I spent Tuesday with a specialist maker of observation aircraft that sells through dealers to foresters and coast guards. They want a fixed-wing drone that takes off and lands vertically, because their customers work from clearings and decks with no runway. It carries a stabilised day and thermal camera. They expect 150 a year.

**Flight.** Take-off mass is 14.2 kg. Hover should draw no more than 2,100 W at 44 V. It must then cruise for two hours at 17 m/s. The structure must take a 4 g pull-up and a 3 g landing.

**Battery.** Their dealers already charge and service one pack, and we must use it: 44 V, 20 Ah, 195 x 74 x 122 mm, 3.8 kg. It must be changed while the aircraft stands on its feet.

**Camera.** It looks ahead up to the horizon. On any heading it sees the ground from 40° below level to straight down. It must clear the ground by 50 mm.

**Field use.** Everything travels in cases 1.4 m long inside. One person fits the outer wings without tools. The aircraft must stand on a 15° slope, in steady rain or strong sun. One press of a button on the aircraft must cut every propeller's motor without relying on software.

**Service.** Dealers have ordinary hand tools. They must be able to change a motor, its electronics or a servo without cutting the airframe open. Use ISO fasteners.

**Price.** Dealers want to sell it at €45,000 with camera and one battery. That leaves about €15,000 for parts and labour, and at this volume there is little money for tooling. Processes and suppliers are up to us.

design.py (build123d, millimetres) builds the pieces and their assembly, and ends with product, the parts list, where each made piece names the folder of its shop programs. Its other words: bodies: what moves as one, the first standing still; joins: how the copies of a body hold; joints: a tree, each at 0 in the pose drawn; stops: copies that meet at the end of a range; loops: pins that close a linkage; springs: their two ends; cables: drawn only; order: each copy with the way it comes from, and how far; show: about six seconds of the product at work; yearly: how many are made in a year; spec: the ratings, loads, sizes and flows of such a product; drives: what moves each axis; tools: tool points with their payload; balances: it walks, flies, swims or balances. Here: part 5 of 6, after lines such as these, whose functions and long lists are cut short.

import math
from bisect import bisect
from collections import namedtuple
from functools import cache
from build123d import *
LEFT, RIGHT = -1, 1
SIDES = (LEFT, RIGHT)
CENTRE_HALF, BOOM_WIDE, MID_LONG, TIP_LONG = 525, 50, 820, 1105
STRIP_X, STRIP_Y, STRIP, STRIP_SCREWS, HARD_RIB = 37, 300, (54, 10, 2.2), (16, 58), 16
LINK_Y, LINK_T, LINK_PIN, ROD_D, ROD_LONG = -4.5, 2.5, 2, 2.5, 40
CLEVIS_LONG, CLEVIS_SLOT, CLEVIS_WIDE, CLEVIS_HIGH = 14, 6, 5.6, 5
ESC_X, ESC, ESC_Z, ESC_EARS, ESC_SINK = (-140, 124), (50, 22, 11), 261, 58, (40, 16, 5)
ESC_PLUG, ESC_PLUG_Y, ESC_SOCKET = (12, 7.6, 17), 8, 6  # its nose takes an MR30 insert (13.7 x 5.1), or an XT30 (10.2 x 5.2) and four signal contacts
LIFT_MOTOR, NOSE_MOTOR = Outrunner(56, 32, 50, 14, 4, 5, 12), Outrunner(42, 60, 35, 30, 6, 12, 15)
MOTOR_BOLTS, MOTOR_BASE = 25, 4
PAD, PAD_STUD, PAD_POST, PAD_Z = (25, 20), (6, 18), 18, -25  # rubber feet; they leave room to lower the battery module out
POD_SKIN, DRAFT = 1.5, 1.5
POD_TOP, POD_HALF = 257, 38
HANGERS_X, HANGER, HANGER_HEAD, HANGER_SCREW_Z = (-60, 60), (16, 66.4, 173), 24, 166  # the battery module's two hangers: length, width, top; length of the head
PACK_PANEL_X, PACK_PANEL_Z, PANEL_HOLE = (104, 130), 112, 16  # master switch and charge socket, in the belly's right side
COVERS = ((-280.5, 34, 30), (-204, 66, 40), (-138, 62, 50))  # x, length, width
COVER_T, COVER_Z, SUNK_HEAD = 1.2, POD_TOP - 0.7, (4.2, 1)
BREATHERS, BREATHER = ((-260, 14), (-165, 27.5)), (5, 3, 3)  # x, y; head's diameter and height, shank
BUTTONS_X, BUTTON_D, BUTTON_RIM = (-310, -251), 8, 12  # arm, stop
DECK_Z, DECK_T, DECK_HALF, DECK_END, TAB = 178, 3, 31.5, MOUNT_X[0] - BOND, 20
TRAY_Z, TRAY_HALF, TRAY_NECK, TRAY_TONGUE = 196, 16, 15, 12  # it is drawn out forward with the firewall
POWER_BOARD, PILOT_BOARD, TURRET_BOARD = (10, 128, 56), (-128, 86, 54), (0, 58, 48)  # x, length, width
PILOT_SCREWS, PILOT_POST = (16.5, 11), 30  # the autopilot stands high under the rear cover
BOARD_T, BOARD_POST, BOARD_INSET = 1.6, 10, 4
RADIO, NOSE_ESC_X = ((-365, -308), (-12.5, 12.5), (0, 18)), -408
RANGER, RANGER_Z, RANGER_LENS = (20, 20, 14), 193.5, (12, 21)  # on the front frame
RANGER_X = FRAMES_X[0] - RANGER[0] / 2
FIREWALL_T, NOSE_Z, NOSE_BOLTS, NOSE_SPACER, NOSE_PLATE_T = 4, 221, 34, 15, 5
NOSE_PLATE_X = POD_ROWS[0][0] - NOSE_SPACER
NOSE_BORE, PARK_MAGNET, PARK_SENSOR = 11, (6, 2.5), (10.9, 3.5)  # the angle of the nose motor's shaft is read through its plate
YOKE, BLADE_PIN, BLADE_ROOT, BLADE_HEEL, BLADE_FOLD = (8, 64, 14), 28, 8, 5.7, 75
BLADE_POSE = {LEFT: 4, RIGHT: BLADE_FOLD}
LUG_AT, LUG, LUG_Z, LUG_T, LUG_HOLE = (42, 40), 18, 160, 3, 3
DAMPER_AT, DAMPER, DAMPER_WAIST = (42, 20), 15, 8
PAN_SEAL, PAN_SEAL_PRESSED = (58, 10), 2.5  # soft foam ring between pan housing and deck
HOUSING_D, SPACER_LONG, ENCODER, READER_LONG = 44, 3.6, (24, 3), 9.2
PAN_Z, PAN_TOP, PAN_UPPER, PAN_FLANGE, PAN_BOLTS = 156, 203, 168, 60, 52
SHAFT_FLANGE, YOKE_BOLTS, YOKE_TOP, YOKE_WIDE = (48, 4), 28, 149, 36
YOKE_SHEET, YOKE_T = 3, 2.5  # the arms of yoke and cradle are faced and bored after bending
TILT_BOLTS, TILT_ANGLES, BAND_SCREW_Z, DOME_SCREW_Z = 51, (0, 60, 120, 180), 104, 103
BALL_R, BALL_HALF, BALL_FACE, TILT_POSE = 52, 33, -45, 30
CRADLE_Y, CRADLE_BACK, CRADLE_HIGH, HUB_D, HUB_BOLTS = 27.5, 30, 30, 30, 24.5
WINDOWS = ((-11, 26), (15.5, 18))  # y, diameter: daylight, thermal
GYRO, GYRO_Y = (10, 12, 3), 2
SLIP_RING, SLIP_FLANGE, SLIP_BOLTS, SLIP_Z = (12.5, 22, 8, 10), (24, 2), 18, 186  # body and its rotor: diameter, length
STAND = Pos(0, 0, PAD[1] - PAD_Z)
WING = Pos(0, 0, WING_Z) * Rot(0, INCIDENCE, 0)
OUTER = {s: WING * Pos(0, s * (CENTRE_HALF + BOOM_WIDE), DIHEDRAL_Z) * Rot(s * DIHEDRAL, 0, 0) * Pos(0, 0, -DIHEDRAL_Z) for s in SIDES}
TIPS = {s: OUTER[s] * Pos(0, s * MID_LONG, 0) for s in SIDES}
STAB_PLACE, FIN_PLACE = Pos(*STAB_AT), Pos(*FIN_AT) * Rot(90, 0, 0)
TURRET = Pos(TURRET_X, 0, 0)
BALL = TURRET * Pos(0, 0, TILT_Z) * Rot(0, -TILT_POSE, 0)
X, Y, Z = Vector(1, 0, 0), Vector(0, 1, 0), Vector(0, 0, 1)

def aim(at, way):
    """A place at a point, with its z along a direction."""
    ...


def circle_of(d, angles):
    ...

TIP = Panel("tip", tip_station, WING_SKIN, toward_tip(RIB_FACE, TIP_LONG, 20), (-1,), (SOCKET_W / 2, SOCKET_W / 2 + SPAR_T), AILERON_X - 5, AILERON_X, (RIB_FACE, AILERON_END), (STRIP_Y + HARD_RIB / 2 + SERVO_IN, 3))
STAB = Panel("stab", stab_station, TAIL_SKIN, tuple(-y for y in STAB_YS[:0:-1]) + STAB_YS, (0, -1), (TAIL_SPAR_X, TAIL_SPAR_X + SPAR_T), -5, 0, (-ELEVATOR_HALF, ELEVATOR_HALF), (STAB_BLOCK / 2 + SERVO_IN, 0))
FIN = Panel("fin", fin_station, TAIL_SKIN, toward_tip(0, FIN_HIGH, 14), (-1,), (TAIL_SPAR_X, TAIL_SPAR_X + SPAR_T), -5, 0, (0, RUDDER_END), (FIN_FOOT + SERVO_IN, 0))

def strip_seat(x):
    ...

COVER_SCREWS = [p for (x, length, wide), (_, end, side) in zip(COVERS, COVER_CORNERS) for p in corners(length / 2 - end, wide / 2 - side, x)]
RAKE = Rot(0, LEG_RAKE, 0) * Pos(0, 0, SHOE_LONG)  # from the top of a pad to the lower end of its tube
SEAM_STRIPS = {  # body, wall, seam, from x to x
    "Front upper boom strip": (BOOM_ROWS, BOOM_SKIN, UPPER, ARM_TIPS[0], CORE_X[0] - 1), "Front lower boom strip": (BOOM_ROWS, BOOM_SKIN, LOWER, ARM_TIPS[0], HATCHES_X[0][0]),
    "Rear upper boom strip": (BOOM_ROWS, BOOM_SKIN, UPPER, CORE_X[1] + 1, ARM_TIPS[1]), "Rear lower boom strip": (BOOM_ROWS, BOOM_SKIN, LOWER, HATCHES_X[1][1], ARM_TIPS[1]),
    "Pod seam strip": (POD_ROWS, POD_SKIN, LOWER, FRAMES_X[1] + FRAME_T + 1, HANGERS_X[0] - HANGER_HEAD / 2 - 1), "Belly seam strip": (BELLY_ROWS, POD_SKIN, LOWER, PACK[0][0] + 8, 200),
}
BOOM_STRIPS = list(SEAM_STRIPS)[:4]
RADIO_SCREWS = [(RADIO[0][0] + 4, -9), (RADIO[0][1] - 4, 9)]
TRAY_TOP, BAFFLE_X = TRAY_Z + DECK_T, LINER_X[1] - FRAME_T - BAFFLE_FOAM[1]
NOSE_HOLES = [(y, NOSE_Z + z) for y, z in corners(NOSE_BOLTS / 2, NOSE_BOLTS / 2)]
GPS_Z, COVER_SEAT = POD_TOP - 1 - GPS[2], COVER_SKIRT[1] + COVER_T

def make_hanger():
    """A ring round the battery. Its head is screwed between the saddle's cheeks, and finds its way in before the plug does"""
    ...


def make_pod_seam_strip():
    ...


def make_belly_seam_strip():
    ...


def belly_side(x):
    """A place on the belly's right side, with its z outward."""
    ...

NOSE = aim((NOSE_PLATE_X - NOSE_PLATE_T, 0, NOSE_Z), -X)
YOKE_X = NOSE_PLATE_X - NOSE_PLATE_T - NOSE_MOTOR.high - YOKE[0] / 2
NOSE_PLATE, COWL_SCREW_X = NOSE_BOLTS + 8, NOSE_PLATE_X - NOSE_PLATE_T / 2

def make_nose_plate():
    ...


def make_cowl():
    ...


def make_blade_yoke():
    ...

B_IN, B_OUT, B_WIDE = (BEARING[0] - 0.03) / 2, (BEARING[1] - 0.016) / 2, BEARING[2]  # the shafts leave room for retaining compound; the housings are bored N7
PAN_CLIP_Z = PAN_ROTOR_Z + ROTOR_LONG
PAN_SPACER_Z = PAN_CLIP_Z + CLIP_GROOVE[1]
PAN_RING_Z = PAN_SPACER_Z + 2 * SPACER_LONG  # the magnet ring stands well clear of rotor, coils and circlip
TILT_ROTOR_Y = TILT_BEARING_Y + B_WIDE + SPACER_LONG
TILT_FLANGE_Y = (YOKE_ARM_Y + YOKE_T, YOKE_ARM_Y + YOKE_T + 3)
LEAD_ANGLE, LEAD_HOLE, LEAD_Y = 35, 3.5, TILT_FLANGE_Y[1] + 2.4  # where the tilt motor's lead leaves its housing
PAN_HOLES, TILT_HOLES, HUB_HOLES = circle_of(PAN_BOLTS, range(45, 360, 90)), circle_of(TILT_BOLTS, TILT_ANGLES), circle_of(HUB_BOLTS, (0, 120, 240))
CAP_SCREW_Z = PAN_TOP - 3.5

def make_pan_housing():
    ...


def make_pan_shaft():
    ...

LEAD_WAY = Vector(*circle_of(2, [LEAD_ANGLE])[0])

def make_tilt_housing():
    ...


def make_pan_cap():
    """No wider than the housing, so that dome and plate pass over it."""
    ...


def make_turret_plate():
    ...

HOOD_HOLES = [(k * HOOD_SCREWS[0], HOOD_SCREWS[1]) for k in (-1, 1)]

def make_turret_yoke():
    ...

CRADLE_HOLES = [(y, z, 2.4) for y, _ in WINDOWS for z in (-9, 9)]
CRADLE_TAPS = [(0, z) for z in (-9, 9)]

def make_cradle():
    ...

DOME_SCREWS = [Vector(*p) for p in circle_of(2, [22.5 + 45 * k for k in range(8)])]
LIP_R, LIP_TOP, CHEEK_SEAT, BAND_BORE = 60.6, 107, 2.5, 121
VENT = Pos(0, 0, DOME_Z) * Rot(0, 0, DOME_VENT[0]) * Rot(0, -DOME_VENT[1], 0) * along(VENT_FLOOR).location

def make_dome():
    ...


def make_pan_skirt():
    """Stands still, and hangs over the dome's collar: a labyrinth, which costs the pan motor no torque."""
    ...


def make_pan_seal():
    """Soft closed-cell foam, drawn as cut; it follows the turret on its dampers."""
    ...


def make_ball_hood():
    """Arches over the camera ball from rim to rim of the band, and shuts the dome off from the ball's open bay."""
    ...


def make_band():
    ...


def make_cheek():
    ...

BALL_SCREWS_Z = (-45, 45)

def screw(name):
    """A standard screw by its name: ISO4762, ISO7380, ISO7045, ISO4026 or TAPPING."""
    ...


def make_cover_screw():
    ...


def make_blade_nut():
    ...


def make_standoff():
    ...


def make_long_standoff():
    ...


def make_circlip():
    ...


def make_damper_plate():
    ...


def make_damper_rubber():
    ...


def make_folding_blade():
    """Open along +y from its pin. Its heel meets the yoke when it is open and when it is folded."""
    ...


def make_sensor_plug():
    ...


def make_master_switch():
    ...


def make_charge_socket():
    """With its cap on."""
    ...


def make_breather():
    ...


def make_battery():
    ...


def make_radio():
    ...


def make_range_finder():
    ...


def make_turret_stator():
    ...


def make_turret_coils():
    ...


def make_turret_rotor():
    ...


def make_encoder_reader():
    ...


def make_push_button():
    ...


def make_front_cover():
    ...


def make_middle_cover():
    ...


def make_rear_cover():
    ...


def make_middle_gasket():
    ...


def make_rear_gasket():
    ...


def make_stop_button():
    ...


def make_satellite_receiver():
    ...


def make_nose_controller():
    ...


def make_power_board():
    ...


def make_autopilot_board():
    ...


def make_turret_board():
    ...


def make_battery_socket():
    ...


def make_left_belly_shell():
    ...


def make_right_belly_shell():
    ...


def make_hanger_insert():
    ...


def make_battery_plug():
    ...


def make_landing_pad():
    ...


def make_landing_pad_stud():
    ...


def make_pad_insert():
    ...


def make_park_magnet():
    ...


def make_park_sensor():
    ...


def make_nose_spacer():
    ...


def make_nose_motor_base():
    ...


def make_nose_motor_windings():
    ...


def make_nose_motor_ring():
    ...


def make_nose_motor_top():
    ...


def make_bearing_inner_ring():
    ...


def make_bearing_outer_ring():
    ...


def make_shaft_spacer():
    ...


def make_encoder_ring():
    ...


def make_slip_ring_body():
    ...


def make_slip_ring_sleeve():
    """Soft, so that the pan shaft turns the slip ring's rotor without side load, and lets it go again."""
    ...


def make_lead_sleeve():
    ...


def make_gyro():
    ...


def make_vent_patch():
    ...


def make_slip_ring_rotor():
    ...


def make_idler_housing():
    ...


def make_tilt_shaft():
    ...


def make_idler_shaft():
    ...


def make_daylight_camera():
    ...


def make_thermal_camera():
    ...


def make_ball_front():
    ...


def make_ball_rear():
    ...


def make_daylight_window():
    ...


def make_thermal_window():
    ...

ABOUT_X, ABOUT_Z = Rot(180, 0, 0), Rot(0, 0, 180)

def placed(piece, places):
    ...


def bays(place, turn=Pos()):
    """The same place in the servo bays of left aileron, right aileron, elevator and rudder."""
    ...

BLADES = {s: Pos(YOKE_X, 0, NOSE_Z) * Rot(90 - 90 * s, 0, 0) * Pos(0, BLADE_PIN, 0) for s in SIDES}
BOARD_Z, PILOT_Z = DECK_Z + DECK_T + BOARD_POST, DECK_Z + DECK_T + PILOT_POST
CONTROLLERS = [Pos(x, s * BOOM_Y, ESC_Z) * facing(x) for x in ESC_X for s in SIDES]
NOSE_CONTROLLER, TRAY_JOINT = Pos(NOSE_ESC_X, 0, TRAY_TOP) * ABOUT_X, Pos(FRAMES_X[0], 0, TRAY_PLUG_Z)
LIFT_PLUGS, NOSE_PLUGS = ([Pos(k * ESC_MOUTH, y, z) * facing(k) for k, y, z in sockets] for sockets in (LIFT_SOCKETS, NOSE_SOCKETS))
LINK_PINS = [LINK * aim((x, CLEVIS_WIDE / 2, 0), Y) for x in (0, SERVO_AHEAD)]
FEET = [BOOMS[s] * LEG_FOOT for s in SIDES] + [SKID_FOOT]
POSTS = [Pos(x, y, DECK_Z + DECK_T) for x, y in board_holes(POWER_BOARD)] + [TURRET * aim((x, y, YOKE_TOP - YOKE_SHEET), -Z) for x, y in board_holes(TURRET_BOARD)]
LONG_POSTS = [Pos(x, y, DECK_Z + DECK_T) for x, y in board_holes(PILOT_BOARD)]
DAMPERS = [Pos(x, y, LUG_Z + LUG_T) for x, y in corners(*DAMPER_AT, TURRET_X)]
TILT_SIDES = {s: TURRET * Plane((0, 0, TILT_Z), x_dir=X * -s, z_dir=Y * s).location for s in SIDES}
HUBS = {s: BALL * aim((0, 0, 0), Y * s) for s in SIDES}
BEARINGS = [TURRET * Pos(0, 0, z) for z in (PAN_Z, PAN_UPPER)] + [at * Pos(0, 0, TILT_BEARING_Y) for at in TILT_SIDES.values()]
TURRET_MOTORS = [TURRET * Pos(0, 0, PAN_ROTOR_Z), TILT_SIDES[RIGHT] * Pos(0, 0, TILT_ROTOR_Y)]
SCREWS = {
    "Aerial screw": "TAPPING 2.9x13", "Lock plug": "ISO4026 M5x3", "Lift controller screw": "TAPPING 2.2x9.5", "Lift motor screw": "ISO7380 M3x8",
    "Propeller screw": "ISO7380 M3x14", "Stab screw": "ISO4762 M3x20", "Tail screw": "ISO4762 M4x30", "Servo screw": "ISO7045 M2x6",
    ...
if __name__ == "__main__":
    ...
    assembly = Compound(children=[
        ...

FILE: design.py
        STAND * Pos(COVERS[0][0], 0, COVER_Z) * make_front_cover(),  # Front cover-1
        STAND * Pos(COVERS[1][0], 0, COVER_Z) * make_middle_gasket(),  # Middle gasket-1
        STAND * Pos(COVERS[1][0], 0, COVER_Z) * make_middle_cover(),  # Middle cover-1
        STAND * Pos(COVERS[2][0], 0, COVER_Z) * make_rear_gasket(),  # Rear gasket-1
        STAND * Pos(COVERS[2][0], 0, COVER_Z) * make_rear_cover(),  # Rear cover-1
        *placed(make_cover_screw(), [Pos(x, y, COVER_Z + COVER_SEAT) for x, y in COVER_SCREWS] + [TIPS[s] * Pos(x, s * STRIP_Y, strip_seat(x)) for s in SIDES for x in STRIP_SCREWS]),  # Cover screw
        STAND * Pos(BUTTONS_X[0], 0, POD_TOP) * make_push_button(),  # Push button-1
        STAND * Pos(BUTTONS_X[1], 0, POD_TOP) * make_stop_button(),  # Stop button-1
        *placed(make_breather(), [Pos(x, y, POD_TOP - (y - BREATHER[0] / 2) * math.tan(math.radians(DRAFT))) for x, y in BREATHERS]),  # Breather
        STAND * Pos(COVERS[2][0], 0, GPS_Z) * make_satellite_receiver(),  # Satellite receiver-1
        STAND * Pos(0, 0, TRAY_TOP) * make_radio(),  # Radio-1
        *placed(screw(SCREWS["Radio screw"]), [aim((x, y, TRAY_Z), -Z) for x, y in RADIO_SCREWS]),  # Radio screw
        STAND * Pos(RANGER_X, 0, RANGER_Z) * make_range_finder(),  # Range finder-1
        STAND * NOSE_CONTROLLER * make_nose_controller(),  # Nose controller-1
        STAND * NOSE_CONTROLLER * NOSE_PLUGS[1] * make_sensor_plug(),  # Sensor plug-1
        *placed(screw(SCREWS["Nose controller screw"]), [Pos(NOSE_ESC_X + k * ESC_EARS / 2, 0, TRAY_TOP + 2) for k in (-1, 1)]),  # Nose controller screw
        STAND * Pos(POWER_BOARD[0], 0, BOARD_Z) * make_power_board(),  # Power board-1
        STAND * Pos(PILOT_BOARD[0], 0, PILOT_Z) * make_autopilot_board(),  # Autopilot board-1
        STAND * TURRET * Pos(0, 0, YOKE_TOP - YOKE_SHEET - BOARD_POST - BOARD_T) * make_turret_board(),  # Turret board-1
        *placed(make_standoff(), POSTS),  # Standoff
        *placed(make_long_standoff(), LONG_POSTS),  # Long standoff
        *placed(screw(SCREWS["Board screw"]), [at * Pos(0, 0, long + BOARD_T) for posts, long in ((LONG_POSTS, PILOT_POST), (POSTS, BOARD_POST)) for at in posts]),  # Board screw
        STAND * Pos(HANGERS_X[1], 0, 0) * make_battery_socket(),  # Battery socket-1
        STAND * make_left_belly_shell(),  # Left belly shell-1
        STAND * make_right_belly_shell(),  # Right belly shell-1
        STAND * make_pod_seam_strip(),  # Pod seam strip-1
        STAND * make_belly_seam_strip(),  # Belly seam strip-1
        STAND * belly_side(PACK_PANEL_X[0]) * make_master_switch(),  # Master switch-1
        STAND * belly_side(PACK_PANEL_X[1]) * make_charge_socket(),  # Charge socket-1
        *placed(make_hanger(), [Pos(x, 0, 0) for x in HANGERS_X]),  # Hanger
        *placed(make_hanger_insert(), [aim((x, s * HANGER[1] / 2, HANGER_SCREW_Z), Y * s) for x in HANGERS_X for s in SIDES]),  # Hanger insert
        *placed(screw(SCREWS["Hanger screw"]), [aim((x, s * POD_HALF, HANGER_SCREW_Z), Y * s) for x in HANGERS_X for s in SIDES]),  # Hanger screw
        STAND * make_battery(),  # Battery-1
        STAND * Pos(HANGERS_X[1], 0, 0) * make_battery_plug(),  # Battery plug-1
        *placed(make_pad_insert(), [at * ABOUT_X for at in FEET]),  # Pad insert
        *placed(make_landing_pad(), FEET),  # Landing pad
        *placed(make_landing_pad_stud(), FEET),  # Landing pad stud
        *placed(make_nose_spacer(), [aim((NOSE_PLATE_X, y, z), X) for y, z in NOSE_HOLES]),  # Nose spacer
        STAND * Pos(NOSE_PLATE_X, 0, NOSE_Z) * make_nose_plate(),  # Nose plate-1
        *placed(screw(SCREWS["Nose plate screw"]), [aim((NOSE_PLATE_X - NOSE_PLATE_T, y, z), -X) for y, z in NOSE_HOLES]),  # Nose plate screw
        STAND * NOSE * Rot(0, 0, 45) * make_nose_motor_base(),  # Nose motor base-1
        STAND * NOSE * Rot(0, 0, 45) * make_nose_motor_windings(),  # Nose motor windings-1
        STAND * NOSE * make_nose_motor_ring(),  # Nose motor ring-1
        STAND * NOSE * make_nose_motor_top(),  # Nose motor top-1
        STAND * NOSE * Pos(0, 0, 1) * make_park_magnet(),  # Park magnet-1
        STAND * NOSE * Pos(0, 0, -PARK_MAGNET[1]) * make_park_sensor(),  # Park sensor-1
        *placed(screw(SCREWS["Nose motor screw"]), [aim((NOSE_PLATE_X, y, NOSE_Z + z), X) for y, z in circle_of(MOTOR_BOLTS, range(45, 360, 90))]),  # Nose motor screw
        STAND * make_cowl(),  # Cowl-1
        *placed(screw(SCREWS["Cowl screw"]), [aim((COWL_SCREW_X, s * 29, NOSE_Z), Y * s) for s in SIDES]),  # Cowl screw
        STAND * Pos(YOKE_X, 0, NOSE_Z) * make_blade_yoke(),  # Blade yoke-1
        *placed(screw(SCREWS["Blade yoke screw"]), [aim((YOKE_X - YOKE[0] / 2, s * NOSE_MOTOR.bolts / 2, NOSE_Z), -X) for s in SIDES]),  # Blade yoke screw
        *placed(make_folding_blade(), [BLADES[s] * Rot(0, 0, -BLADE_POSE[s]) for s in SIDES]),  # Folding blade
        *placed(screw(SCREWS["Blade screw"]), [at * Pos(0, 0, YOKE[2] / 2) for at in BLADES.values()]),  # Blade screw
        *placed(make_blade_nut(), [at * aim((0, 0, -YOKE[2] / 2), -Z) for at in BLADES.values()]),  # Blade nut
        *placed(make_damper_rubber(), DAMPERS),  # Damper rubber
        *placed(make_damper_plate(), [at * end for end in (Pos(), aim((0, 0, DAMPER), -Z)) for at in DAMPERS]),  # Damper plate
        *placed(screw(SCREWS["Damper screw"]), [at * end for end in (aim((0, 0, -LUG_T), -Z), Pos(0, 0, DAMPER + DECK_T)) for at in DAMPERS]),  # Damper screw
        STAND * TURRET * make_turret_plate(),  # Turret plate-1
        *placed(screw(SCREWS["Pan housing screw"]), [TURRET * Pos(x, y, LUG_Z + LUG_T) for x, y in PAN_HOLES]),  # Pan housing screw
        STAND * TURRET * make_pan_housing(),  # Pan housing-1
        STAND * TURRET * make_pan_shaft(),  # Pan shaft-1
        STAND * TURRET * make_pan_cap(),  # Pan cap-1
        *placed(screw(SCREWS["Pan cap screw"]), [TURRET * aim((0, s * HOUSING_D / 2, CAP_SCREW_Z), Y * s) for s in SIDES]),  # Pan cap screw
        *placed(make_bearing_inner_ring(), BEARINGS),  # Bearing inner ring
        *placed(make_bearing_outer_ring(), BEARINGS),  # Bearing outer ring
        *placed(make_shaft_spacer(), [at * Pos(0, 0, B_WIDE) for at in BEARINGS[1:]] + [TURRET * Pos(0, 0, PAN_SPACER_Z + k * SPACER_LONG) for k in (0, 1)]),  # Shaft spacer
        *placed(make_turret_stator(), [at * Pos(0, 0, 2) for at in TURRET_MOTORS]),  # Turret stator
        *placed(make_turret_coils(), [at * Pos(0, 0, 2) for at in TURRET_MOTORS]),  # Turret coils
        *placed(make_turret_rotor(), TURRET_MOTORS),  # Turret rotor
        *placed(make_encoder_ring(), [TURRET * Pos(0, 0, PAN_RING_Z), TILT_SIDES[LEFT] * Pos(0, 0, TILT_ROTOR_Y)]),  # Encoder ring
        *placed(make_encoder_reader(), [TURRET * Pos(0, 0, PAN_TOP - READER_LONG), TILT_SIDES[LEFT] * Pos(0, 0, TILT_FLANGE_Y[1]) * Rot(0, 0, 90)]),  # Encoder reader
        STAND * TURRET * Pos(0, 0, PAN_CLIP_Z + 0.02) * make_circlip(),  # Circlip-1
        STAND * TURRET * Pos(0, 0, SLIP_Z) * make_slip_ring_body(),  # Slip ring body-1
        STAND * TURRET * Pos(0, 0, SLIP_Z) * make_slip_ring_rotor(),  # Slip ring rotor-1
        STAND * TURRET * Pos(0, 0, SLIP_Z) * make_slip_ring_sleeve(),  # Slip ring sleeve-1
        *placed(screw(SCREWS["Slip ring screw"]), [TURRET * Pos(0, s * SLIP_BOLTS / 2, SLIP_Z + SLIP_RING[1] + SLIP_FLANGE[1]) for s in SIDES]),  # Slip ring screw
        STAND * TURRET * make_turret_yoke(),  # Turret yoke-1
        STAND * TILT_SIDES[RIGHT] * make_tilt_housing(),  # Tilt housing-1
        STAND * TILT_SIDES[RIGHT] * aim(LEAD_WAY * HOUSING_D / 2 + Z * LEAD_Y, LEAD_WAY) * make_lead_sleeve(),  # Lead sleeve-1
        STAND * TILT_SIDES[LEFT] * make_idler_housing(),  # Idler housing-1
        *placed(screw(SCREWS["Tilt housing screw"]), [at * Pos(x, y, TILT_FLANGE_Y[1]) for at in TILT_SIDES.values() for x, y in TILT_HOLES[1:-1]]),  # Tilt housing screw
        STAND * TURRET * make_band(),  # Band-1
        *placed(screw(SCREWS["Band screw"]), [TURRET * aim((0, s * (TILT_FLANGE_Y[0] + 3.5), BAND_SCREW_Z), Y * s) for s in SIDES]),  # Band screw
        STAND * TURRET * make_dome(),  # Dome-1
        STAND * TURRET * VENT * ABOUT_X * make_vent_patch(),  # Vent patch-1
        STAND * TURRET * make_pan_skirt(),  # Pan skirt-1
        STAND * TURRET * Pos(0, 0, DECK_Z + PAN_SEAL_PRESSED - PAN_SEAL[1]) * make_pan_seal(),  # Pan seal-1
        STAND * TURRET * make_ball_hood(),  # Ball hood-1
        *placed(screw(SCREWS["Hood screw"]), [TURRET * aim((x, s * TILT_FLANGE_Y[0], z), Y * s) for s in SIDES for x, z in HOOD_HOLES]),  # Hood screw
        *placed(screw(SCREWS["Dome screw"]), [TURRET * aim(way * 62.4 + Z * DOME_SCREW_Z, way) for way in DOME_SCREWS]),  # Dome screw
        *placed(make_cheek(), [TURRET * ABOUT_Z, TURRET]),  # Cheek
        *placed(screw(SCREWS["Cheek screw"]), [at * Pos(x, y, TILT_FLANGE_Y[1] + CHEEK_SEAT) for at in TILT_SIDES.values() for x, y in TILT_HOLES[::3]]),  # Cheek screw
        STAND * HUBS[RIGHT] * make_tilt_shaft(),  # Tilt shaft-1
        STAND * HUBS[LEFT] * make_idler_shaft(),  # Idler shaft-1
        *placed(screw(SCREWS["Hub screw"]), [at * Pos(x, y, BALL_HALF) for at in HUBS.values() for x, y in HUB_HOLES]),  # Hub screw
        STAND * BALL * make_cradle(),  # Cradle-1
        STAND * BALL * Pos(CRADLE_BACK + YOKE_SHEET, GYRO_Y, 0) * Rot(0, 90, 0) * make_gyro(),  # Gyro-1
        STAND * BALL * make_daylight_camera(),  # Daylight camera-1
        STAND * BALL * make_thermal_camera(),  # Thermal camera-1
        *placed(screw(SCREWS["Camera screw"]), [BALL * aim((CRADLE_BACK + YOKE_SHEET, y, z), X) for y, z, _ in CRADLE_HOLES]),  # Camera screw
        STAND * BALL * make_ball_front(),  # Ball front-1
        STAND * BALL * make_ball_rear(),  # Ball rear-1
        *placed(screw(SCREWS["Ball rear screw"]), [BALL * aim((CRADLE_BACK + 6.3, y, z), X) for y, z in CRADLE_TAPS]),  # Ball rear screw
        *placed(screw(SCREWS["Ball screw"]), [BALL * aim((3, 0, z), X) for z in BALL_SCREWS_Z]),  # Ball screw
        STAND * BALL * aim((BALL_FACE, WINDOWS[0][0], 0), X) * make_daylight_window(),  # Daylight window-1
        STAND * BALL * aim((BALL_FACE, WINDOWS[1][0], 0), X) * make_thermal_window(),  # Thermal window-1
    ])


# ---------------------------------------------------------------- the product

def one(*names):
    return [f"{name}-1" for name in names]


def nth(name, k, each=1):
    """The k-th set (from 0) of a piece's copies."""
    return [f"{name}-{i + 1}" for i in range(k * each, (k + 1) * each)]


def some(name, *numbers):
    return [f"{name}-{i}" for i in numbers]


def point(place, *at):
    return [round(v, 3) for v in (STAND * place * Pos(*at)).position]


def heading(place, way):
    return [round(v, 5) for v in (place * Pos(way)).position - place.position]


HANDS = ("Left", "Right")
CORNERS = ("front left", "front right", "rear left", "rear right")
SURFACES = (("left aileron", TIP), ("right aileron", TIP), ("elevator", STAB), ("rudder", FIN))
SURFACE_COPIES, HINGE_COPIES = one("Left aileron", "Right aileron", "Elevator", "Rudder"), some("Aileron hinge", 1, 2) + one("Elevator hinge", "Rudder hinge")
SERVO_COVERS = one("Left aileron servo cover", "Right aileron servo cover", "Elevator servo cover", "Rudder servo cover")
PROPS = ("Clockwise propeller-1", "Anticlockwise propeller-1", "Anticlockwise propeller-2", "Clockwise propeller-2")
CLAMPS = ("Propeller clamp-1", "Bright propeller clamp-1", "Bright propeller clamp-2", "Propeller clamp-2")
ESC_COVERS = some("Controller cover", 1, 2) + some("Rear controller cover", 1, 2)
GASKETS = one("Front gasket", "Middle gasket", "Rear gasket")
LOCK_RIBS = ("Right root rib-1", "Left root rib-1", "Left root rib-2", "Right root rib-2", "Left tip end rib-1", "Right tip end rib-1")
LOCK_NAMES = [f"{hand.lower()} {joint} lock" for joint in ("boom", "mid", "tip") for hand in HANDS]
CORES = one("Left boom core", "Right boom core")
STUD_HOLDERS = CORES + CORES + one("Left outer rib", "Right outer rib")

GREY, BRIGHT, DARK = "#a9b9d3 paint", "aluminium", "#34373c plastic"
MADE = [  # material, finish, pieces
    ("ASA", GREY, ["Centre lower skin", "Centre upper skin", "Stab lower skin", "Stab upper skin", "Fin left skin", "Fin right skin",
                   *(f"{hand} {what}" for hand in HANDS for what in ("mid lower skin", "mid upper skin", "tip lower skin", "tip upper skin", "boom shell", "pod shell", "belly shell"))]),
    ("ASA", "white plastic", list(SEAM_STRIPS)),
    ("aluminium 7075-T6", BRIGHT, ["Centre spar cap", "Mid spar cap", "Tip spar", "Stab spar", "Fin spar", "Main joiner", "Tip joiner"]),
    ("aluminium 6061-T6", BRIGHT, [*(f"{hand} {what}" for hand in HANDS for what in ("root rib", "outer rib", "tip end rib")), "Main socket", "Tip socket", "Spar socket", "Torque tube", "Boom plate", "Boom tube", "Motor seat", "Tail socket", "Deck", "Tray",
                                   "Front frame", "Middle frame", "Firewall", "Bright propeller clamp", "Nose plate", "Blade yoke", "Servo tray", "Pan housing", "Pan shaft", "Shaft spacer", "Tilt housing", "Idler housing", "Tilt shaft", "Idler shaft", "Turret plate"]),
    ("aluminium 6061-T6", "black paint", ["Propeller clamp", "Horn"]),
    ("aluminium 6061-T6", GREY, ["Tail tube", "Leg", "Skid"]),
    ("aluminium 5052-H32", BRIGHT, ["Turret yoke", "Cradle"]),
    ("stainless steel 303", "stainless steel", ["Lock button", "Lock stud"]),
    ("stainless steel 304", "stainless steel", ["Lock spring"]),
    ("plywood", "birch", ["Centre spar web", "Centre rear web", "Centre rib", "Mid spar web", "Mid rear web", "Mid rib A", "Mid rib B", "Mid rib C", "Socket rib", "Tip rear web", "Tip rib A", "Tip rib B", "Tip rib C", "Tip bay rib",
                          "Stab rear web", "Stab bay rib", "Stab rib", "Fin rear web", "Fin bay rib", "Fin rib", "Fin top rib"]),
    ("foam", "white plastic", [f"{panel} foam web {k}" for panel in ("Centre", "Mid", "Tip") for k in "ABC"]),
    ("foam", "black rubber", ["Baffle gasket", "Pan seal", *(copy[:-2] for copy in GASKETS)]),
    ("cedar", GREY, ["Left aileron", "Right aileron", "Elevator", "Rudder"]),
    ("cedar", "birch", ["Centre nose strip", "Stab nose strip", "Fin nose strip", *(f"{hand} {panel} nose strip" for hand in HANDS for panel in ("mid", "tip"))]),
    ("fabric", "#a9b9d3 plastic", ["Aileron hinge", "Elevator hinge", "Rudder hinge"]),
    ("PA12", "white plastic", ["Left saddle rib", "Right saddle rib", "Aerial rib", "Strip rib", "Stab block", "Socket sleeve", "Cover rim", "Hanger", "Pan cap", "Cable bush", "Tail mount",
                               "Nose liner", "Baffle", "Turret well"]),
    ("PA12", GREY, ["Left boom core", "Right boom core", "Leg shoe", "Saddle", "Cowl", "Pylon", "Tail hub", "Strip cover", "Controller cover", "Rear controller cover", "Front cover", "Middle cover", "Rear cover", "Dome", "Cheek", "Ball front", "Ball rear", *(copy[:-2] for copy in SERVO_COVERS)]),
    ("PA12", "black plastic", ["Band", "Ball hood", "Pan skirt"]),
    ("FR4", "green plastic", ["Power board", "Autopilot board", "Turret board"]),
]


def tapped(d, pitch, spots, way, depth):
    return [{"male": False, "d": d, "pitch": pitch, "from": list(p), "to": list(Vector(p) + way * depth)} for p in spots]


def unit(name, material, finish, grams, **more):
    return {"bought": name, "material": material, "finish": finish, "grams": grams, **more}


def outrunner(name, m, label, grams):
    base, top = tapped(3, 0.5, [(*p, 0) for p in circle_of(MOTOR_BOLTS, range(0, 360, 90))], Z, MOTOR_BASE), tapped(3, 0.5, [(k * m.bolts / 2, 0, m.high) for k in (-1, 1)], -Z, 4.5)
    return {f"{name} base": unit(label, "aluminium", "black paint", grams[0], threads=base), f"{name} windings": unit(label, "copper", "copper", grams[1]),
            f"{name} ring": unit(label, "steel", "black paint", grams[2]), f"{name} top": unit(label, "aluminium", BRIGHT if m is LIFT_MOTOR else "black paint", grams[3], threads=top)}


SERVO, SLIP, FRAMELESS = "thin wing servo 10 mm, metal gears, socket for its lead, 7.4 V 1.5 A, 0.75 N m", "capsule slip ring 12.5 mm, 24 ways of 2 A", "frameless torque motor 40 x 8, 12 V 1 A, 0.1 N m"
BUFFER, JOINT_PLUG, TAIL_PLUG = "waisted silicone buffer mount 15 x 15 M4, two tapped holes, 10 N/mm", "blind-mating connector, 2 x 60 A at the peak on 3.5 mm contacts, and 7 signal contacts", "round connector, 4 contacts of 5 A"
BATTERY_PLUG, WING_JOINT = "blind-mating battery connector, 2 x 180 A at the peak on floating 8 mm contacts, and 4 signal contacts", "blind-mating connector, 4 x 60 A at the peak, 14 signal contacts and a coaxial one"
TRAY_CONNECTOR = "blind-mating connector, 2 x 30 A at the peak, 8 signal contacts and a coaxial one"
STAB_CONNECTOR, FOOT = "keyed round connector 7 mm, 3 contacts of 3 A", "rubber foot with stud 25 x 20, M6 x 18, 25 kg"
BOUGHT = {
    **{name: {"bought": size} | ({"finish": "stainless steel"} if name.endswith("wing screw") else {}) for name, size in SCREWS.items()},
    "Incidence pin": {"bought": "ISO2338 4x18"}, "Saddle insert": {"bought": "INSERT M4x8"}, "Hanger insert": {"bought": "INSERT M4x8"}, "Pylon insert": {"bought": "INSERT M3x6"},
    "Blade nut": {"bought": "ISO10511 M3"}, "Spar nut": {"bought": "ISO10511 M3"}, "Pad insert": {"bought": "INSERT M6x12.7"}, "Liner insert": {"bought": "INSERT M3x6"},
    "Pushrod": {"bought": "ROD M2.5x40"}, "Pushrod nut": {"bought": "ISO4032 M2.5"}, "Clevis clip": {"bought": "DIN6799 1.5"},
    "Clevis": unit("aluminium clevis M2.5 for a 2 mm pin", "aluminium", BRIGHT, 0.7, threads=tapped(ROD_D, 0.45, [(CLEVIS_LONG, 0, 0)], -X, CLEVIS_LONG - CLEVIS_SLOT)),
    "Clevis pin": unit("grooved clevis pin 2 x 7", "stainless steel", "stainless steel", 0.22),
    "Landing pad": unit(FOOT, "rubber NR", "black rubber", 9), "Landing pad stud": unit(FOOT, "steel", "zinc steel", 10.5, threads=[{"male": True, "d": PAD_STUD[0], "pitch": 1, "from": [0, 0, 0], "to": [0, 0, PAD_STUD[1]]}]),
    "Crush spacer": unit("aluminium round spacer M4 x 20, plain, outside 7", "aluminium", BRIGHT, 1.33),
    "Bearing inner ring": {"bought": "BEARING 6803"}, "Bearing outer ring": {"bought": "BEARING 6803"},
    "Cover screw": unit("countersunk tapping screw ISO 7050 ST2.2 x 9.5", "stainless steel", "stainless steel", 0.25, threads=[{"male": True, "d": 2.2, "pitch": -0.8, "from": [0, 0, -SUNK_HEAD[1]], "to": [0, 0, -9.5]}]),
    "Circlip": unit("shaft circlip DIN 471 17 x 1, groove 16.2 x 1.1", "spring steel", "blackened steel", 0.833),
    **{name: unit(f"male-female hexagon standoff M3 x {long} + 6, 5.5 across flats, brass", "brass", "brass", grams, threads=[{"male": True, "d": 3, "pitch": 0.5, "from": [0, 0, 0], "to": [0, 0, -6]}, *tapped(3, 0.5, [(0, 0, long)], -Z, 6)])
       for name, long, grams in (("Standoff", BOARD_POST, 2.23), ("Long standoff", PILOT_POST, 6.68))},
    "Nose spacer": unit("aluminium round spacer M3 x 15, plain, outside 6", "aluminium", BRIGHT, 0.82),
    "Damper rubber": unit(BUFFER, "silicone", "black rubber", 1.3), "Damper plate": unit(BUFFER, "steel", "zinc steel", 2.3, threads=tapped(4, 0.7, [(0, 0, 0)], Z, 4)),
    **outrunner("Lift motor", LIFT_MOTOR, "brushless outrunner motor 5014, 170 rpm/V, 44 V 30 A", (24, 105, 52, 24)),
    **outrunner("Nose motor", NOSE_MOTOR, "brushless outrunner motor 4260, 190 rpm/V, 44 V 25 A", (30, 150, 100, 30)),
    "Clockwise propeller": unit("carbon propeller 20 x 6.5 inch, clockwise", "carbon fibre", DARK, 42),
    "Anticlockwise propeller": unit("carbon propeller 20 x 6.5 inch, anticlockwise", "carbon fibre", DARK, 42),
    "Folding blade": unit("carbon folding propeller blade 19 x 12 inch, 8 mm root", "carbon fibre", "black plastic", 16),
    "Lift controller": unit("potted brushless speed controller 52 V 40 A, isolated CAN bus and opto-coupled pulse input", "aluminium", "black paint", 38),
    "Motor plug": unit("sealed keyed motor plug, 3 contacts of 30 A at the peak", "PA6", "yellow plastic", 4), "Supply plug": unit("sealed keyed supply plug, 2 x 30 A at the peak and 4 signal contacts", "PA6", "yellow plastic", 4),
    "Sensor plug": unit("sealed keyed plug, 3 signal contacts", "PA6", "black plastic", 2.5),
    "Tray plug": unit(TRAY_CONNECTOR, "PA6", "black plastic", 6), "Tray socket": unit(TRAY_CONNECTOR, "PA6", "black plastic", 6),
    "Nose controller": unit("potted brushless speed controller 52 V 40 A, opto-coupled, with brake and propeller parking", "aluminium", "black paint", 38),
    "Park magnet": unit("diametric magnet 6 x 2.5", "magnet", "steel", 0.53), "Park sensor": unit("potted magnetic angle sensor, 5 V 0.05 W", "plastic", "black plastic", 1),
    "Servo case": unit(SERVO, "aluminium", "black paint", 24), "Servo arm": unit(SERVO, "aluminium", "black paint", 2),
    "Joint plug": unit(JOINT_PLUG, "PA6", "black plastic", 10), "Joint socket": unit(JOINT_PLUG, "PA6", "black plastic", 7),
    "Tail lead plug": unit(TAIL_PLUG, "PA6", "black plastic", 6), "Tail lead socket": unit(TAIL_PLUG, "PA6", "black plastic", 4),
    "Battery plug": unit(BATTERY_PLUG, "PA6", "yellow plastic", 34), "Battery socket": unit(BATTERY_PLUG, "PA6", "yellow plastic", 26),
    "Wing plug": unit(WING_JOINT, "PA6", "black plastic", 24), "Wing socket": unit(WING_JOINT, "PA6", "black plastic", 18),
    "Stab plug": unit(STAB_CONNECTOR, "PA6", "black plastic", 1), "Stab socket": unit(STAB_CONNECTOR, "PA6", "black plastic", 1),
    "Battery": unit("lithium-ion pack 12S4P 21700, 44 V 20 Ah, 150 A, with protection, balancing, thermistor, isolated CAN bus, 150 A fuse, a charge input, and an output switch with pre-charge that an outside contact works", "plastic", "blue plastic", 3800),
    "Master switch": unit("sealed latching push switch 16 mm, flush, 60 V 1 A", "stainless steel", "stainless steel", 14), "Charge socket": unit("sealed round socket 16 mm with cap, 2 x 10 A and 2 signal contacts", "PA6", "black plastic", 9),
    "Push button": unit("sealed push button 8 mm, 24 V 1 A", "stainless steel", "stainless steel", 4), "Stop button": unit("sealed latching push button 8 mm, changeover contact 24 V 1 A, with a ring lamp", "stainless steel", "stainless steel", 4),
    "Breather": unit("push-in membrane vent 3 mm", "plastic", "black plastic", 0.1), "Vent patch": unit("self-adhesive membrane vent 17 x 9", "plastic", "black plastic", 0.05),
    "Satellite receiver": unit("satellite receiver with patch aerial, 5 V 0.5 W", "plastic", "black plastic", 28),
    "Radio": unit("data and video radio 2.4 GHz, 12 V 7 W", "aluminium", "black paint", 50, threads=tapped(2.5, 0.45, [(*p, 0) for p in RADIO_SCREWS], Z, 5)),
    "Aerial": unit("blade aerial 2.4 GHz", "plastic", "black plastic", 16),
    "Range finder": unit("laser range finder 50 m, 5 V 0.5 W", "plastic", "black plastic", 10),
    "Pitot tube": unit("pitot-static tube 4 x 90, with a 2.2 inner tube", "aluminium", BRIGHT, 3), "Hose nipple": unit("stainless capillary tube 2 x 0.4, 14 long", "stainless steel", "stainless steel", 0.22),
    "Airspeed sensor": unit("differential pressure sensor with compass, CAN bus and its 120 ohm terminator, 7.4 V 0.2 W", "plastic", "black plastic", 6), "Bus terminator": unit("potted CAN bus terminator, 120 ohm", "plastic", "black plastic", 1),
    "Turret stator": unit(FRAMELESS, "steel", "steel", 29.5), "Turret coils": unit(FRAMELESS, "copper", "copper", 30), "Turret rotor": unit(FRAMELESS, "steel", "steel", 22.4),
    "Encoder ring": unit("magnet ring 24 x 17 x 3 for an off-axis encoder", "magnet", "blackened steel", 3), "Encoder reader": unit("off-axis magnetic encoder head, 3.3 V 0.1 W", "plastic", "black plastic", 2),
    "Slip ring body": unit(SLIP, "plastic", "black plastic", 9), "Slip ring rotor": unit(SLIP, "plastic", "black plastic", 2),
    "Slip ring sleeve": unit("silicone sleeve 12.4 x 7.8 x 6", "silicone", "white rubber", 0.5), "Lead sleeve": unit("silicone sleeve 3.6 x 1.6 x 5", "silicone", "black rubber", 0.05),
    "Gyro": unit("three-axis rate gyro module, serial, 3.3 V 0.05 W", "plastic", "black plastic", 1),
    "Daylight camera": unit("zoom block camera, composite video, serial control, 12 V 3 W", "aluminium", "black paint", 130, threads=tapped(2, 0.4, [(CRADLE_BACK, WINDOWS[0][0], z) for z in (-9, 9)], -X, 5)),
    "Thermal camera": unit("thermal camera core with lens and interface board, composite video, serial control, 12 V 1.5 W", "aluminium", "black paint", 70, threads=tapped(2, 0.4, [(CRADLE_BACK, WINDOWS[1][0], z) for z in (-9, 9)], -X, 5)),

    "Daylight window": unit("coated glass window 26 x 1.5", "glass", "clear", 2), "Thermal window": unit("germanium window 18 x 1.5", "glass", "#2a2f38 plastic", 2),
}
PIECES = {name: {"folder": name.lower().replace(" ", "_"), "material": material, "finish": finish} for material, finish, names in MADE for name in names} | BOUGHT

BODIES = {
    "airframe": one("Saddle"),
    **{f"{corner} rotor": [PROPS[k], *nth("Lift motor ring", k), *nth("Lift motor top", k), CLAMPS[k], *nth("Propeller screw", k, 2)] for k, corner in enumerate(CORNERS)},
    "nose rotor": one("Nose motor ring", "Nose motor top", "Park magnet", "Blade yoke") + nth("Blade yoke screw", 0, 2) + nth("Blade screw", 0, 2) + nth("Blade nut", 0, 2),
    **{f"{hand.lower()} blade": nth("Folding blade", k) for k, hand in enumerate(HANDS)},
    **{name: nth("Lock button", k) for k, name in enumerate(LOCK_NAMES)},
    **{f"{name} arm": nth("Servo arm", k) for k, (name, _) in enumerate(SURFACES)},
    **{f"{name} rod": nth("Pushrod", k) + [copy for part in ("Pushrod nut", "Clevis", "Clevis pin", "Clevis clip") for copy in some(part, k + 1, k + 5)] for k, (name, _) in enumerate(SURFACES)},
    **{name: [SURFACE_COPIES[k], *nth("Horn", k)] for k, (name, _) in enumerate(SURFACES)},
    "turret": [*one("Pan shaft", "Shaft spacer", "Turret rotor", "Encoder ring", "Circlip", "Slip ring rotor", "Slip ring sleeve", "Turret yoke", "Turret board", "Tilt housing", "Lead sleeve", "Idler housing", "Band", "Dome", "Vent patch", "Ball hood"), *some("Shaft spacer", 4, 5),
               *some("Bearing inner ring", 1, 2), *some("Bearing outer ring", 3, 4), *nth("Hood screw", 0, 4), *nth("Standoff", 1, 4), *nth("Board screw", 2, 4), "Turret stator-2", "Turret coils-2", "Encoder reader-2",
               *nth("Tilt housing screw", 0, 4), *nth("Band screw", 0, 2), *nth("Dome screw", 0, 8), *nth("Cheek", 0, 2), *nth("Cheek screw", 0, 4)],
    "ball": [*one("Cradle", "Tilt shaft", "Idler shaft", "Daylight camera", "Thermal camera", "Ball front", "Ball rear", "Daylight window", "Thermal window"), *some("Bearing inner ring", 3, 4), *some("Shaft spacer", 2, 3),
             "Turret rotor-2", "Encoder ring-2", "Gyro-1", *nth("Hub screw", 0, 6), *nth("Camera screw", 0, 4), *nth("Ball rear screw", 0, 2), *nth("Ball screw", 0, 2)],
}

# Glue is epoxy on the airframe and retaining compound on the turret's shafts. Every screw in metal gets threadlocker.
JOINS, ORDER = [], []


def join(how, base, *copies):
    JOINS.extend([copy, base, how] for copy in copies)


def put(copies, place, way, travel):
    return {"put": list(copies), "from": heading(place, way), "travel": travel}


def group(name, steps, place=None, way=Z, travel=0):
    """Built aside, and then put in."""
    return [{"group": name, "steps": steps}, put([f"@{name}"], place, way, travel) if place else {"put": [f"@{name}"]}]


def first(*copies):
    return {"put": list(copies)}


def lay(skins, place, *layers):
    """A panel is laid up in its lower skin; every layer is glued to both skins."""
    for copies in layers:
        for shell in skins:
            join("glue", shell, *copies)
    return [put(copies, place, Z, 40) for copies in layers]


def control_steps(k):
    """Servo, cover, control surface, hinge and pushrod of one bay."""
    name, panel = SURFACES[k]
    bay = bays(Pos())[k]
    nuts, clevises, pins, clips = (some(part, k + 1, k + 5) for part in ("Pushrod nut", "Clevis", "Clevis pin", "Clevis clip"))
    join("glue", SURFACE_COPIES[k], *nth("Horn", k), HINGE_COPIES[k])
    for pin, clip in zip(pins, clips):
        join("snap", pin, clip)
    rod = [first(*nth("Pushrod", k)), *(put([copies[end]], bay, way, 12) for end, way in enumerate((-X, X)) for copies in (nuts, clevises))]
    return [put(nth("Servo case", k) + nth("Servo arm", k), bay, -Z, 40), put([SERVO_COVERS[k]], bay, -Z, 30), put(some("Servo screw", k + 1, k + 5), bay, -Z, 20),
            *group(name, [first(SURFACE_COPIES[k]), put(nth("Horn", k), bay, -Z, 25)], bay, -Z, 40), put([HINGE_COPIES[k]], bay, Z, 20),
            *group(f"{name} rod", rod, bay, -Z, 15), put(pins, bays(LINK_PINS[0])[k], Z, 10), put(clips, bay, -X, 5)]


def foam(panel, *numbers):
    return [copy for k in "ABC" for copy in some(f"{panel} foam web {k}", *numbers)]


def joint_half(k, place, way):
    """Stud, pins and plug of joint k, which are glued in from its face."""
    copies = nth("Lock stud", k) + nth("Incidence pin", k, 2) + nth("Joint plug", k)
    join("glue", STUD_HOLDERS[k], *copies)
    if k < 4:
        join("glue", *nth("Boom plate", k), *nth("Incidence pin", k, 2))
    return put(copies, place, way, 25)


def gear_steps(k, leg, socket):
    """A leg or the skid gets its shoe and pad, and is glued into its socket."""
    join("glue", leg, socket, *nth("Leg shoe", k)), join("press", *nth("Leg shoe", k), *nth("Pad insert", k))
    steps = [first(*nth("Leg shoe", k)), put(nth("Pad insert", k), Pos(), -Z, 15), put(nth("Landing pad", k) + nth("Landing pad stud", k), Pos(), -Z, 25), put([leg], FEET[k] * RAKE, Z, 30)]
    return group(f"gear {k + 1}", steps, FEET[k] * RAKE, -Z, 50)


def centre_steps():
    skins, ribs = one("Centre lower skin", "Centre upper skin"), nth("Centre rib", 0, 5) + one("Left saddle rib", "Right saddle rib", "Aerial rib")
    join("glue", skins[0], skins[1], "Centre spar cap-1"), join("glue", skins[1], "Centre spar cap-2"), join("glue", "Centre spar web-1", *ribs)
    join("glue", "Torque tube-1", *ribs, *LOCK_RIBS[:2], *nth("Crush spacer", 0, 2)), join("glue", "Wing plug-1", *ribs[5:7])
    steps = [first(skins[0]), put(["Centre spar cap-1"], WING, Z, 40), *lay(skins, WING, ribs + list(LOCK_RIBS[:2]), ["Centre rear web-1"]), put(["Torque tube-1"], WING, Y, 2 * CENTRE_HALF + 10),
             put(nth("Crush spacer", 0, 2) + one("Centre spar web", "Wing plug"), WING, Z, 40), *lay(skins, WING, foam("Centre", 1, 2) + nth("Centre nose strip", 0, 2))]
    for k, s in enumerate(SIDES):
        join("glue", LOCK_RIBS[k], *nth("Main socket", k), *nth("Joint socket", k))
        steps.append(put(nth("Main socket", k) + nth("Joint socket", k), WING, Y * s, 140))
    for spar_cap in some("Centre spar cap", 1, 2):
        join("glue", spar_cap, "Centre spar web-1", *some("Main socket", 1, 2))
    return steps + [put(["Centre spar cap-2"], WING, Z, 20), put([skins[1]], WING, Z, 40), put(["Aerial-1"], WING, Z, 20), put(nth("Aerial screw", 0, 2), WING, Z, 20)]


def boom_steps(k):
    s, core, here, shells = SIDES[k], CORES[k], Pos(), nth("Left boom shell", k) + nth("Right boom shell", k)
    strips = [copy for name in BOOM_STRIPS for copy in nth(name, k)]
    steps = [first(core), *group(f"{HANDS[k].lower()} boom's first half", [first(shells[1]), put(strips, here, -Y, 20)], here, Y, 45)]
    for end, way in ((k, -X), (k + 2, X)):
        join("glue", *nth("Boom tube", end), core, *nth("Motor seat", end), *nth("Cable bush", end))
        steps += [put(nth("Boom tube", end), here, way, 400), put(nth("Motor seat", end), here, way, 30), put(nth("Cable bush", end), here, -Z, 10)]
    for shell in shells:
        join("glue", shell, *some("Motor seat", k + 1, k + 3), *strips)
    steps += [put(shells[:1], here, -Y, 30), put(nth("Boom plate", k), WING, Y * -s, 10), put(nth("Boom plate", k + 2), OUTER[s], Y * s, 10), put(nth("Main joiner", k), WING, Y * s, 190),
              joint_half(k, WING, Y * -s), joint_half(k + 2, OUTER[s], Y * s), *gear_steps(k, *nth("Leg", k), core)]
    join("glue", core, *shells, *nth("Main joiner", k)), join("glue", *shells), join("glue", shells[1 - k], *nth("Boom plate", k)), join("glue", shells[k], *nth("Boom plate", k + 2))
    for end in (k, k + 2):  # the motor's leads are drawn through the tube to the hatch, and get their plug there
        plugs = nth("Motor plug", end) + nth("Supply plug", end)
        join("press", *nth("Lift controller", end), *plugs)
        steps += [put([copy for part in ("base", "windings", "ring", "top") for copy in nth(f"Lift motor {part}", end)], here, Z, 20), put(nth("Lift motor screw", end, 4), here, -Z, 15),
                  put(nth("Lift controller", end), here, -Z, 25), *({"put": [plug], "path": [heading(CONTROLLERS[end], way * ESC_SOCKET), [0, 0, -25]]} for plug, way in zip(plugs, (X, -X))),
                  put([ESC_COVERS[end]], here, -Z, 20), put(nth("Lift controller screw", end, 2), here, -Z, 30),
                  put([PROPS[end]], here, Z, 15), put([CLAMPS[end]], here, Z, 10), put(nth("Propeller screw", end, 2), here, Z, 20)]
    return steps


def mid_steps(k):
    s, hand = SIDES[k], HANDS[k]
    at, skins, caps, outer = OUTER[s], one(f"{hand} mid lower skin", f"{hand} mid upper skin"), some("Mid spar cap", k + 1, k + 3), STUD_HOLDERS[k + 4]
    ribs = [copy for name in ("Mid rib A", "Mid rib B", "Mid rib C", "Socket rib") for copy in nth(name, k)]
    join("glue", skins[0], skins[1], caps[0]), join("glue", skins[1], caps[1]), join("glue", LOCK_RIBS[k + 2], *nth("Main socket", k + 2), *nth("Joint socket", k + 2)), join("glue", *nth("Tip socket", k), outer, ribs[-1], *nth("Socket sleeve", k))
    join("glue", *nth("Mid spar web", k), *ribs[:-1])
    for spar_cap in caps:
        join("glue", spar_cap, *nth("Mid spar web", k), *nth("Main socket", k + 2), *nth("Socket sleeve", k))
    steps = [first(skins[0]), put(caps[:1], at, Z, 40), *lay(skins, at, ribs + [LOCK_RIBS[k + 2], outer], nth("Mid rear web", k)), put(nth("Mid spar web", k) + nth("Socket sleeve", k), at, Z, 40),
             put(nth("Main socket", k + 2) + nth("Joint socket", k + 2), at, Y * -s, 140), put(nth("Tip socket", k), at, Y * s, 110), joint_half(k + 4, at, Y * s), *lay(skins, at, foam("Mid", k + 1) + one(f"{hand} mid nose strip"))]
    bus_end = one("Bus terminator", "Airspeed sensor")[k]
    join("glue", ribs[-1], bus_end)
    if s == RIGHT:  # the hoses are pushed on while the panel is open
        join("glue", outer, "Pitot tube-1", *nth("Hose nipple", 0, 2))
        steps += [put(["Pitot tube-1"], at, -X, 30), put(nth("Hose nipple", 0, 2), at, -Y, 10)]
    return steps + [put([bus_end], at, Z, 30), put(caps[1:], at, Z, 20), put(skins[1:], at, Z, 40)]


def tip_steps(k):
    s, hand = SIDES[k], HANDS[k]
    at, skins, end = TIPS[s], one(f"{hand} tip lower skin", f"{hand} tip upper skin"), LOCK_RIBS[k + 4]
    ribs = [copy for name in ("Tip rib A", "Tip rib B", "Tip rib C", "Tip bay rib", "Strip rib") for copy in nth(name, k)]
    join("glue", skins[1], skins[0], HINGE_COPIES[k]), join("glue", *nth("Spar socket", k), end, *nth("Tip spar", k), *nth("Tip joiner", k)), join("glue", end, *nth("Joint socket", k + 4)), join("glue", *nth("Servo tray", k), *ribs[-2:])
    for shell in skins:
        join("glue", shell, end, *nth("Tip spar", k))
    spar = [first(*nth("Spar socket", k)), put(nth("Tip joiner", k), at, Y * -s, 110), put(nth("Tip spar", k), at, X, 10), put(some("Spar screw", k + 1, k + 3), at, -X, 30), put(some("Spar nut", k + 1, k + 3), at, X, 12),
            put([end], at, Y * -s, 120), put(nth("Joint socket", k + 4), at, Y * -s, 20)]
    return [first(skins[0]), *group(f"{hand} tip spar", spar, at, Z, 40), *lay(skins, at, nth("Tip rear web", k), ribs, foam("Tip", k + 1) + one(f"{hand} tip nose strip")), put(nth("Servo tray", k), at, Z, 30),
            put(skins[1:], at, Z, 40), put(nth("Strip cover", k), at, Z, 10), put(nth("Cover screw", 6 + k, 2), at, Z, 15), *control_steps(k)]


def tail_steps():
    here, stab, fin = Pos(), one("Stab lower skin", "Stab upper skin"), one("Fin right skin", "Fin left skin")
    join("glue", stab[1], stab[0], HINGE_COPIES[2]), join("glue", "Servo tray-3", "Stab block-1", "Stab bay rib-2"), join("glue", fin[1], fin[0], HINGE_COPIES[3]), join("glue", "Servo tray-4", "Tail hub-1", "Fin bay rib-1")
    join("glue", "Tail tube-1", *one("Pylon", "Tail hub", "Tail lead plug")), join("glue", "Tail hub-1", "Fin spar-1", *fin), join("press", "Pylon-1", *nth("Pylon insert", 0, 2))
    join("glue", "Pylon-1", "Stab socket-1"), join("glue", "Stab block-1", "Stab plug-1")
    stab_steps = [first(stab[0]), *lay(stab, STAB_PLACE, one("Stab spar", "Stab rear web", "Stab nose strip"), ["Stab block-1", *nth("Stab bay rib", 0, 2), *nth("Stab rib", 0, 2)]), put(["Servo tray-3"], here, Z, 30), put(["Stab plug-1"], here, -Z, 15),
                  put(stab[1:], here, Z, 30), *control_steps(2)]
    fin_steps = [first("Tail hub-1"), put(fin[:1], FIN_PLACE, -Z, 30), *lay(fin, FIN_PLACE, one("Fin spar", "Fin rear web", "Fin nose strip"), one("Fin bay rib", "Fin rib", "Fin top rib")), put(["Servo tray-4"], FIN_PLACE, Z, 30),
                 put(fin[1:], FIN_PLACE, Z, 30), *control_steps(3), *gear_steps(2, "Skid-1", "Tail hub-1")]
    return [first("Tail tube-1"), put(["Tail lead plug-1"], here, -X, 25), put(["Pylon-1"], here, X, 220), put(nth("Pylon insert", 0, 2) + ["Stab socket-1"], here, Z, 20), *group("fin", fin_steps, here, X, 70),
            *group("stabiliser", stab_steps, here, Z, 20), put(nth("Stab screw", 0, 2), here, Z, 30)]


def bearing(k):
    return nth("Bearing inner ring", k) + nth("Bearing outer ring", k)


def turret_steps():
    here = Pos()
    join("glue", "Ball front-1", *one("Daylight window", "Thermal window")), join("glue", "Cradle-1", "Gyro-1")
    ball = [first("Cradle-1"), put(["Gyro-1"], BALL, X, 10), put(one("Daylight camera", "Thermal camera"), BALL, -X, 70), put(nth("Camera screw", 0, 4), BALL, X, 15), put(["Idler shaft-1"], here, -Y, 10), put(nth("Hub screw", 0, 3), here, -Y, 20),
            put(["Tilt shaft-1"], here, Y, 10), put(nth("Hub screw", 1, 3), here, Y, 30), put(["Ball rear-1"], BALL, X, 70), put(nth("Ball rear screw", 0, 2), BALL, X, 30), put(["Ball front-1"], BALL, -X, 60),
            put(nth("Ball screw", 0, 2), BALL, X, 40), put(one("Daylight window", "Thermal window"), BALL, -X, 10)]
    for k, (seat, shaft) in enumerate((("Pan housing-1", "Pan shaft-1"), ("Pan housing-1", "Pan shaft-1"), ("Idler housing-1", "Idler shaft-1"), ("Tilt housing-1", "Tilt shaft-1"))):
        join("glue", shaft, bearing(k)[0])
        if seat != "Idler housing-1":  # that outer ring floats along the axis
            join("press", seat, bearing(k)[1])
    join("glue", "Pan shaft-1", *one("Turret rotor", "Encoder ring")), join("press", "Slip ring sleeve-1", *one("Slip ring rotor", "Pan shaft")), join("snap", "Pan shaft-1", "Circlip-1"), join("glue", "Pan housing-1", "Turret stator-1"), join("glue", "Pan cap-1", "Encoder reader-1")
    join("glue", "Tilt shaft-1", "Turret rotor-2"), join("glue", "Tilt housing-1", "Turret stator-2"), join("press", "Tilt housing-1", "Lead sleeve-1")
    join("glue", "Idler shaft-1", "Encoder ring-2"), join("glue", "Idler housing-1", "Encoder reader-2"), join("glue", "Dome-1", "Vent patch-1"), join("glue", "Pan housing-1", *one("Pan skirt", "Pan seal"))
    motor = lambda k: [copy for part in ("stator", "coils", "rotor") for copy in nth(f"Turret {part}", k)]
    housing = lambda name, k, way: group(name.lower(), [first(f"{name}-1"), put(bearing(k), here, -way, 15)], here, way, 30)
    mount = [first("Turret plate-1"), put(nth("Damper rubber", 0, 4) + nth("Damper plate", 0, 8), here, Z, 30), put(nth("Damper screw", 0, 4), here, -Z, 10)]
    return [first("Pan housing-1"), put(bearing(0), here, -Z, 10), put(bearing(1), here, Z, 40), put(["Pan shaft-1"], here, -Z, 50), put(["Shaft spacer-1"], here, Z, 30), put(motor(0), here, Z, 35),
            *(put([copy], here, Z, 20) for copy in ("Circlip-1", "Shaft spacer-4", "Shaft spacer-5", "Encoder ring-1")), *group("pan cap", [first("Pan cap-1"), put(["Encoder reader-1"], here, -Z, 15)], here, Z, 15),
            *group("slip ring", [first(*one("Slip ring body", "Slip ring rotor")), put(["Slip ring sleeve-1"], here, -Z, 10)], here, Z, 40), put(nth("Slip ring screw", 0, 2), here, Z, 10),
            put(["Turret yoke-1"], here, -Z, 10), put(nth("Standoff", 1, 4), here, -Z, 15), put(["Turret board-1"], here, -Z, 110), put(nth("Board screw", 2, 4), here, -Z, 15),
            put(["Ball hood-1"], here, -Z, 90), *(put(nth("Hood screw", k, 2), here, Y * s, 15) for k, s in enumerate(SIDES)),
            *group("camera ball", ball, here, -Z, 90), *housing("Idler housing", 2, -Y), put(["Shaft spacer-2"], here, -Y, 15), put(["Encoder ring-2"], here, -Y, 10), put(["Encoder reader-2"], here, -Y, 10),
            put(nth("Tilt housing screw", 0, 2), here, -Y, 15), *housing("Tilt housing", 3, Y), put(["Lead sleeve-1"], TILT_SIDES[RIGHT], LEAD_WAY, 5),
            put(["Shaft spacer-3"], here, Y, 25), put(motor(1), here, Y, 20), put(nth("Tilt housing screw", 1, 2), here, Y, 20),
            put(["Band-1"], here, Z, 120), put(["Band screw-1"], here, -Y, 30), put(["Band screw-2"], here, Y, 30), *group("dome", [first("Dome-1"), put(["Vent patch-1"], VENT, -Z, 5)], here, Z, 110), *(put(nth("Dome screw", k), here, way, 15) for k, way in enumerate(DOME_SCREWS)),
            *(step for k, s in enumerate(SIDES) for step in (put(nth("Cheek", k), here, Y * s, 70), put(nth("Cheek screw", k, 2), here, Y * s, 30))),
            put(["Pan skirt-1"], here, Z, 60), *group("turret mount", mount, here, Z, 55), put(nth("Pan housing screw", 0, 4), here, Z, 25), put(["Pan seal-1"], here, Z, 45), put(["Pan cap screw-1"], here, -Y, 10), put(["Pan cap screw-2"], here, Y, 10)]
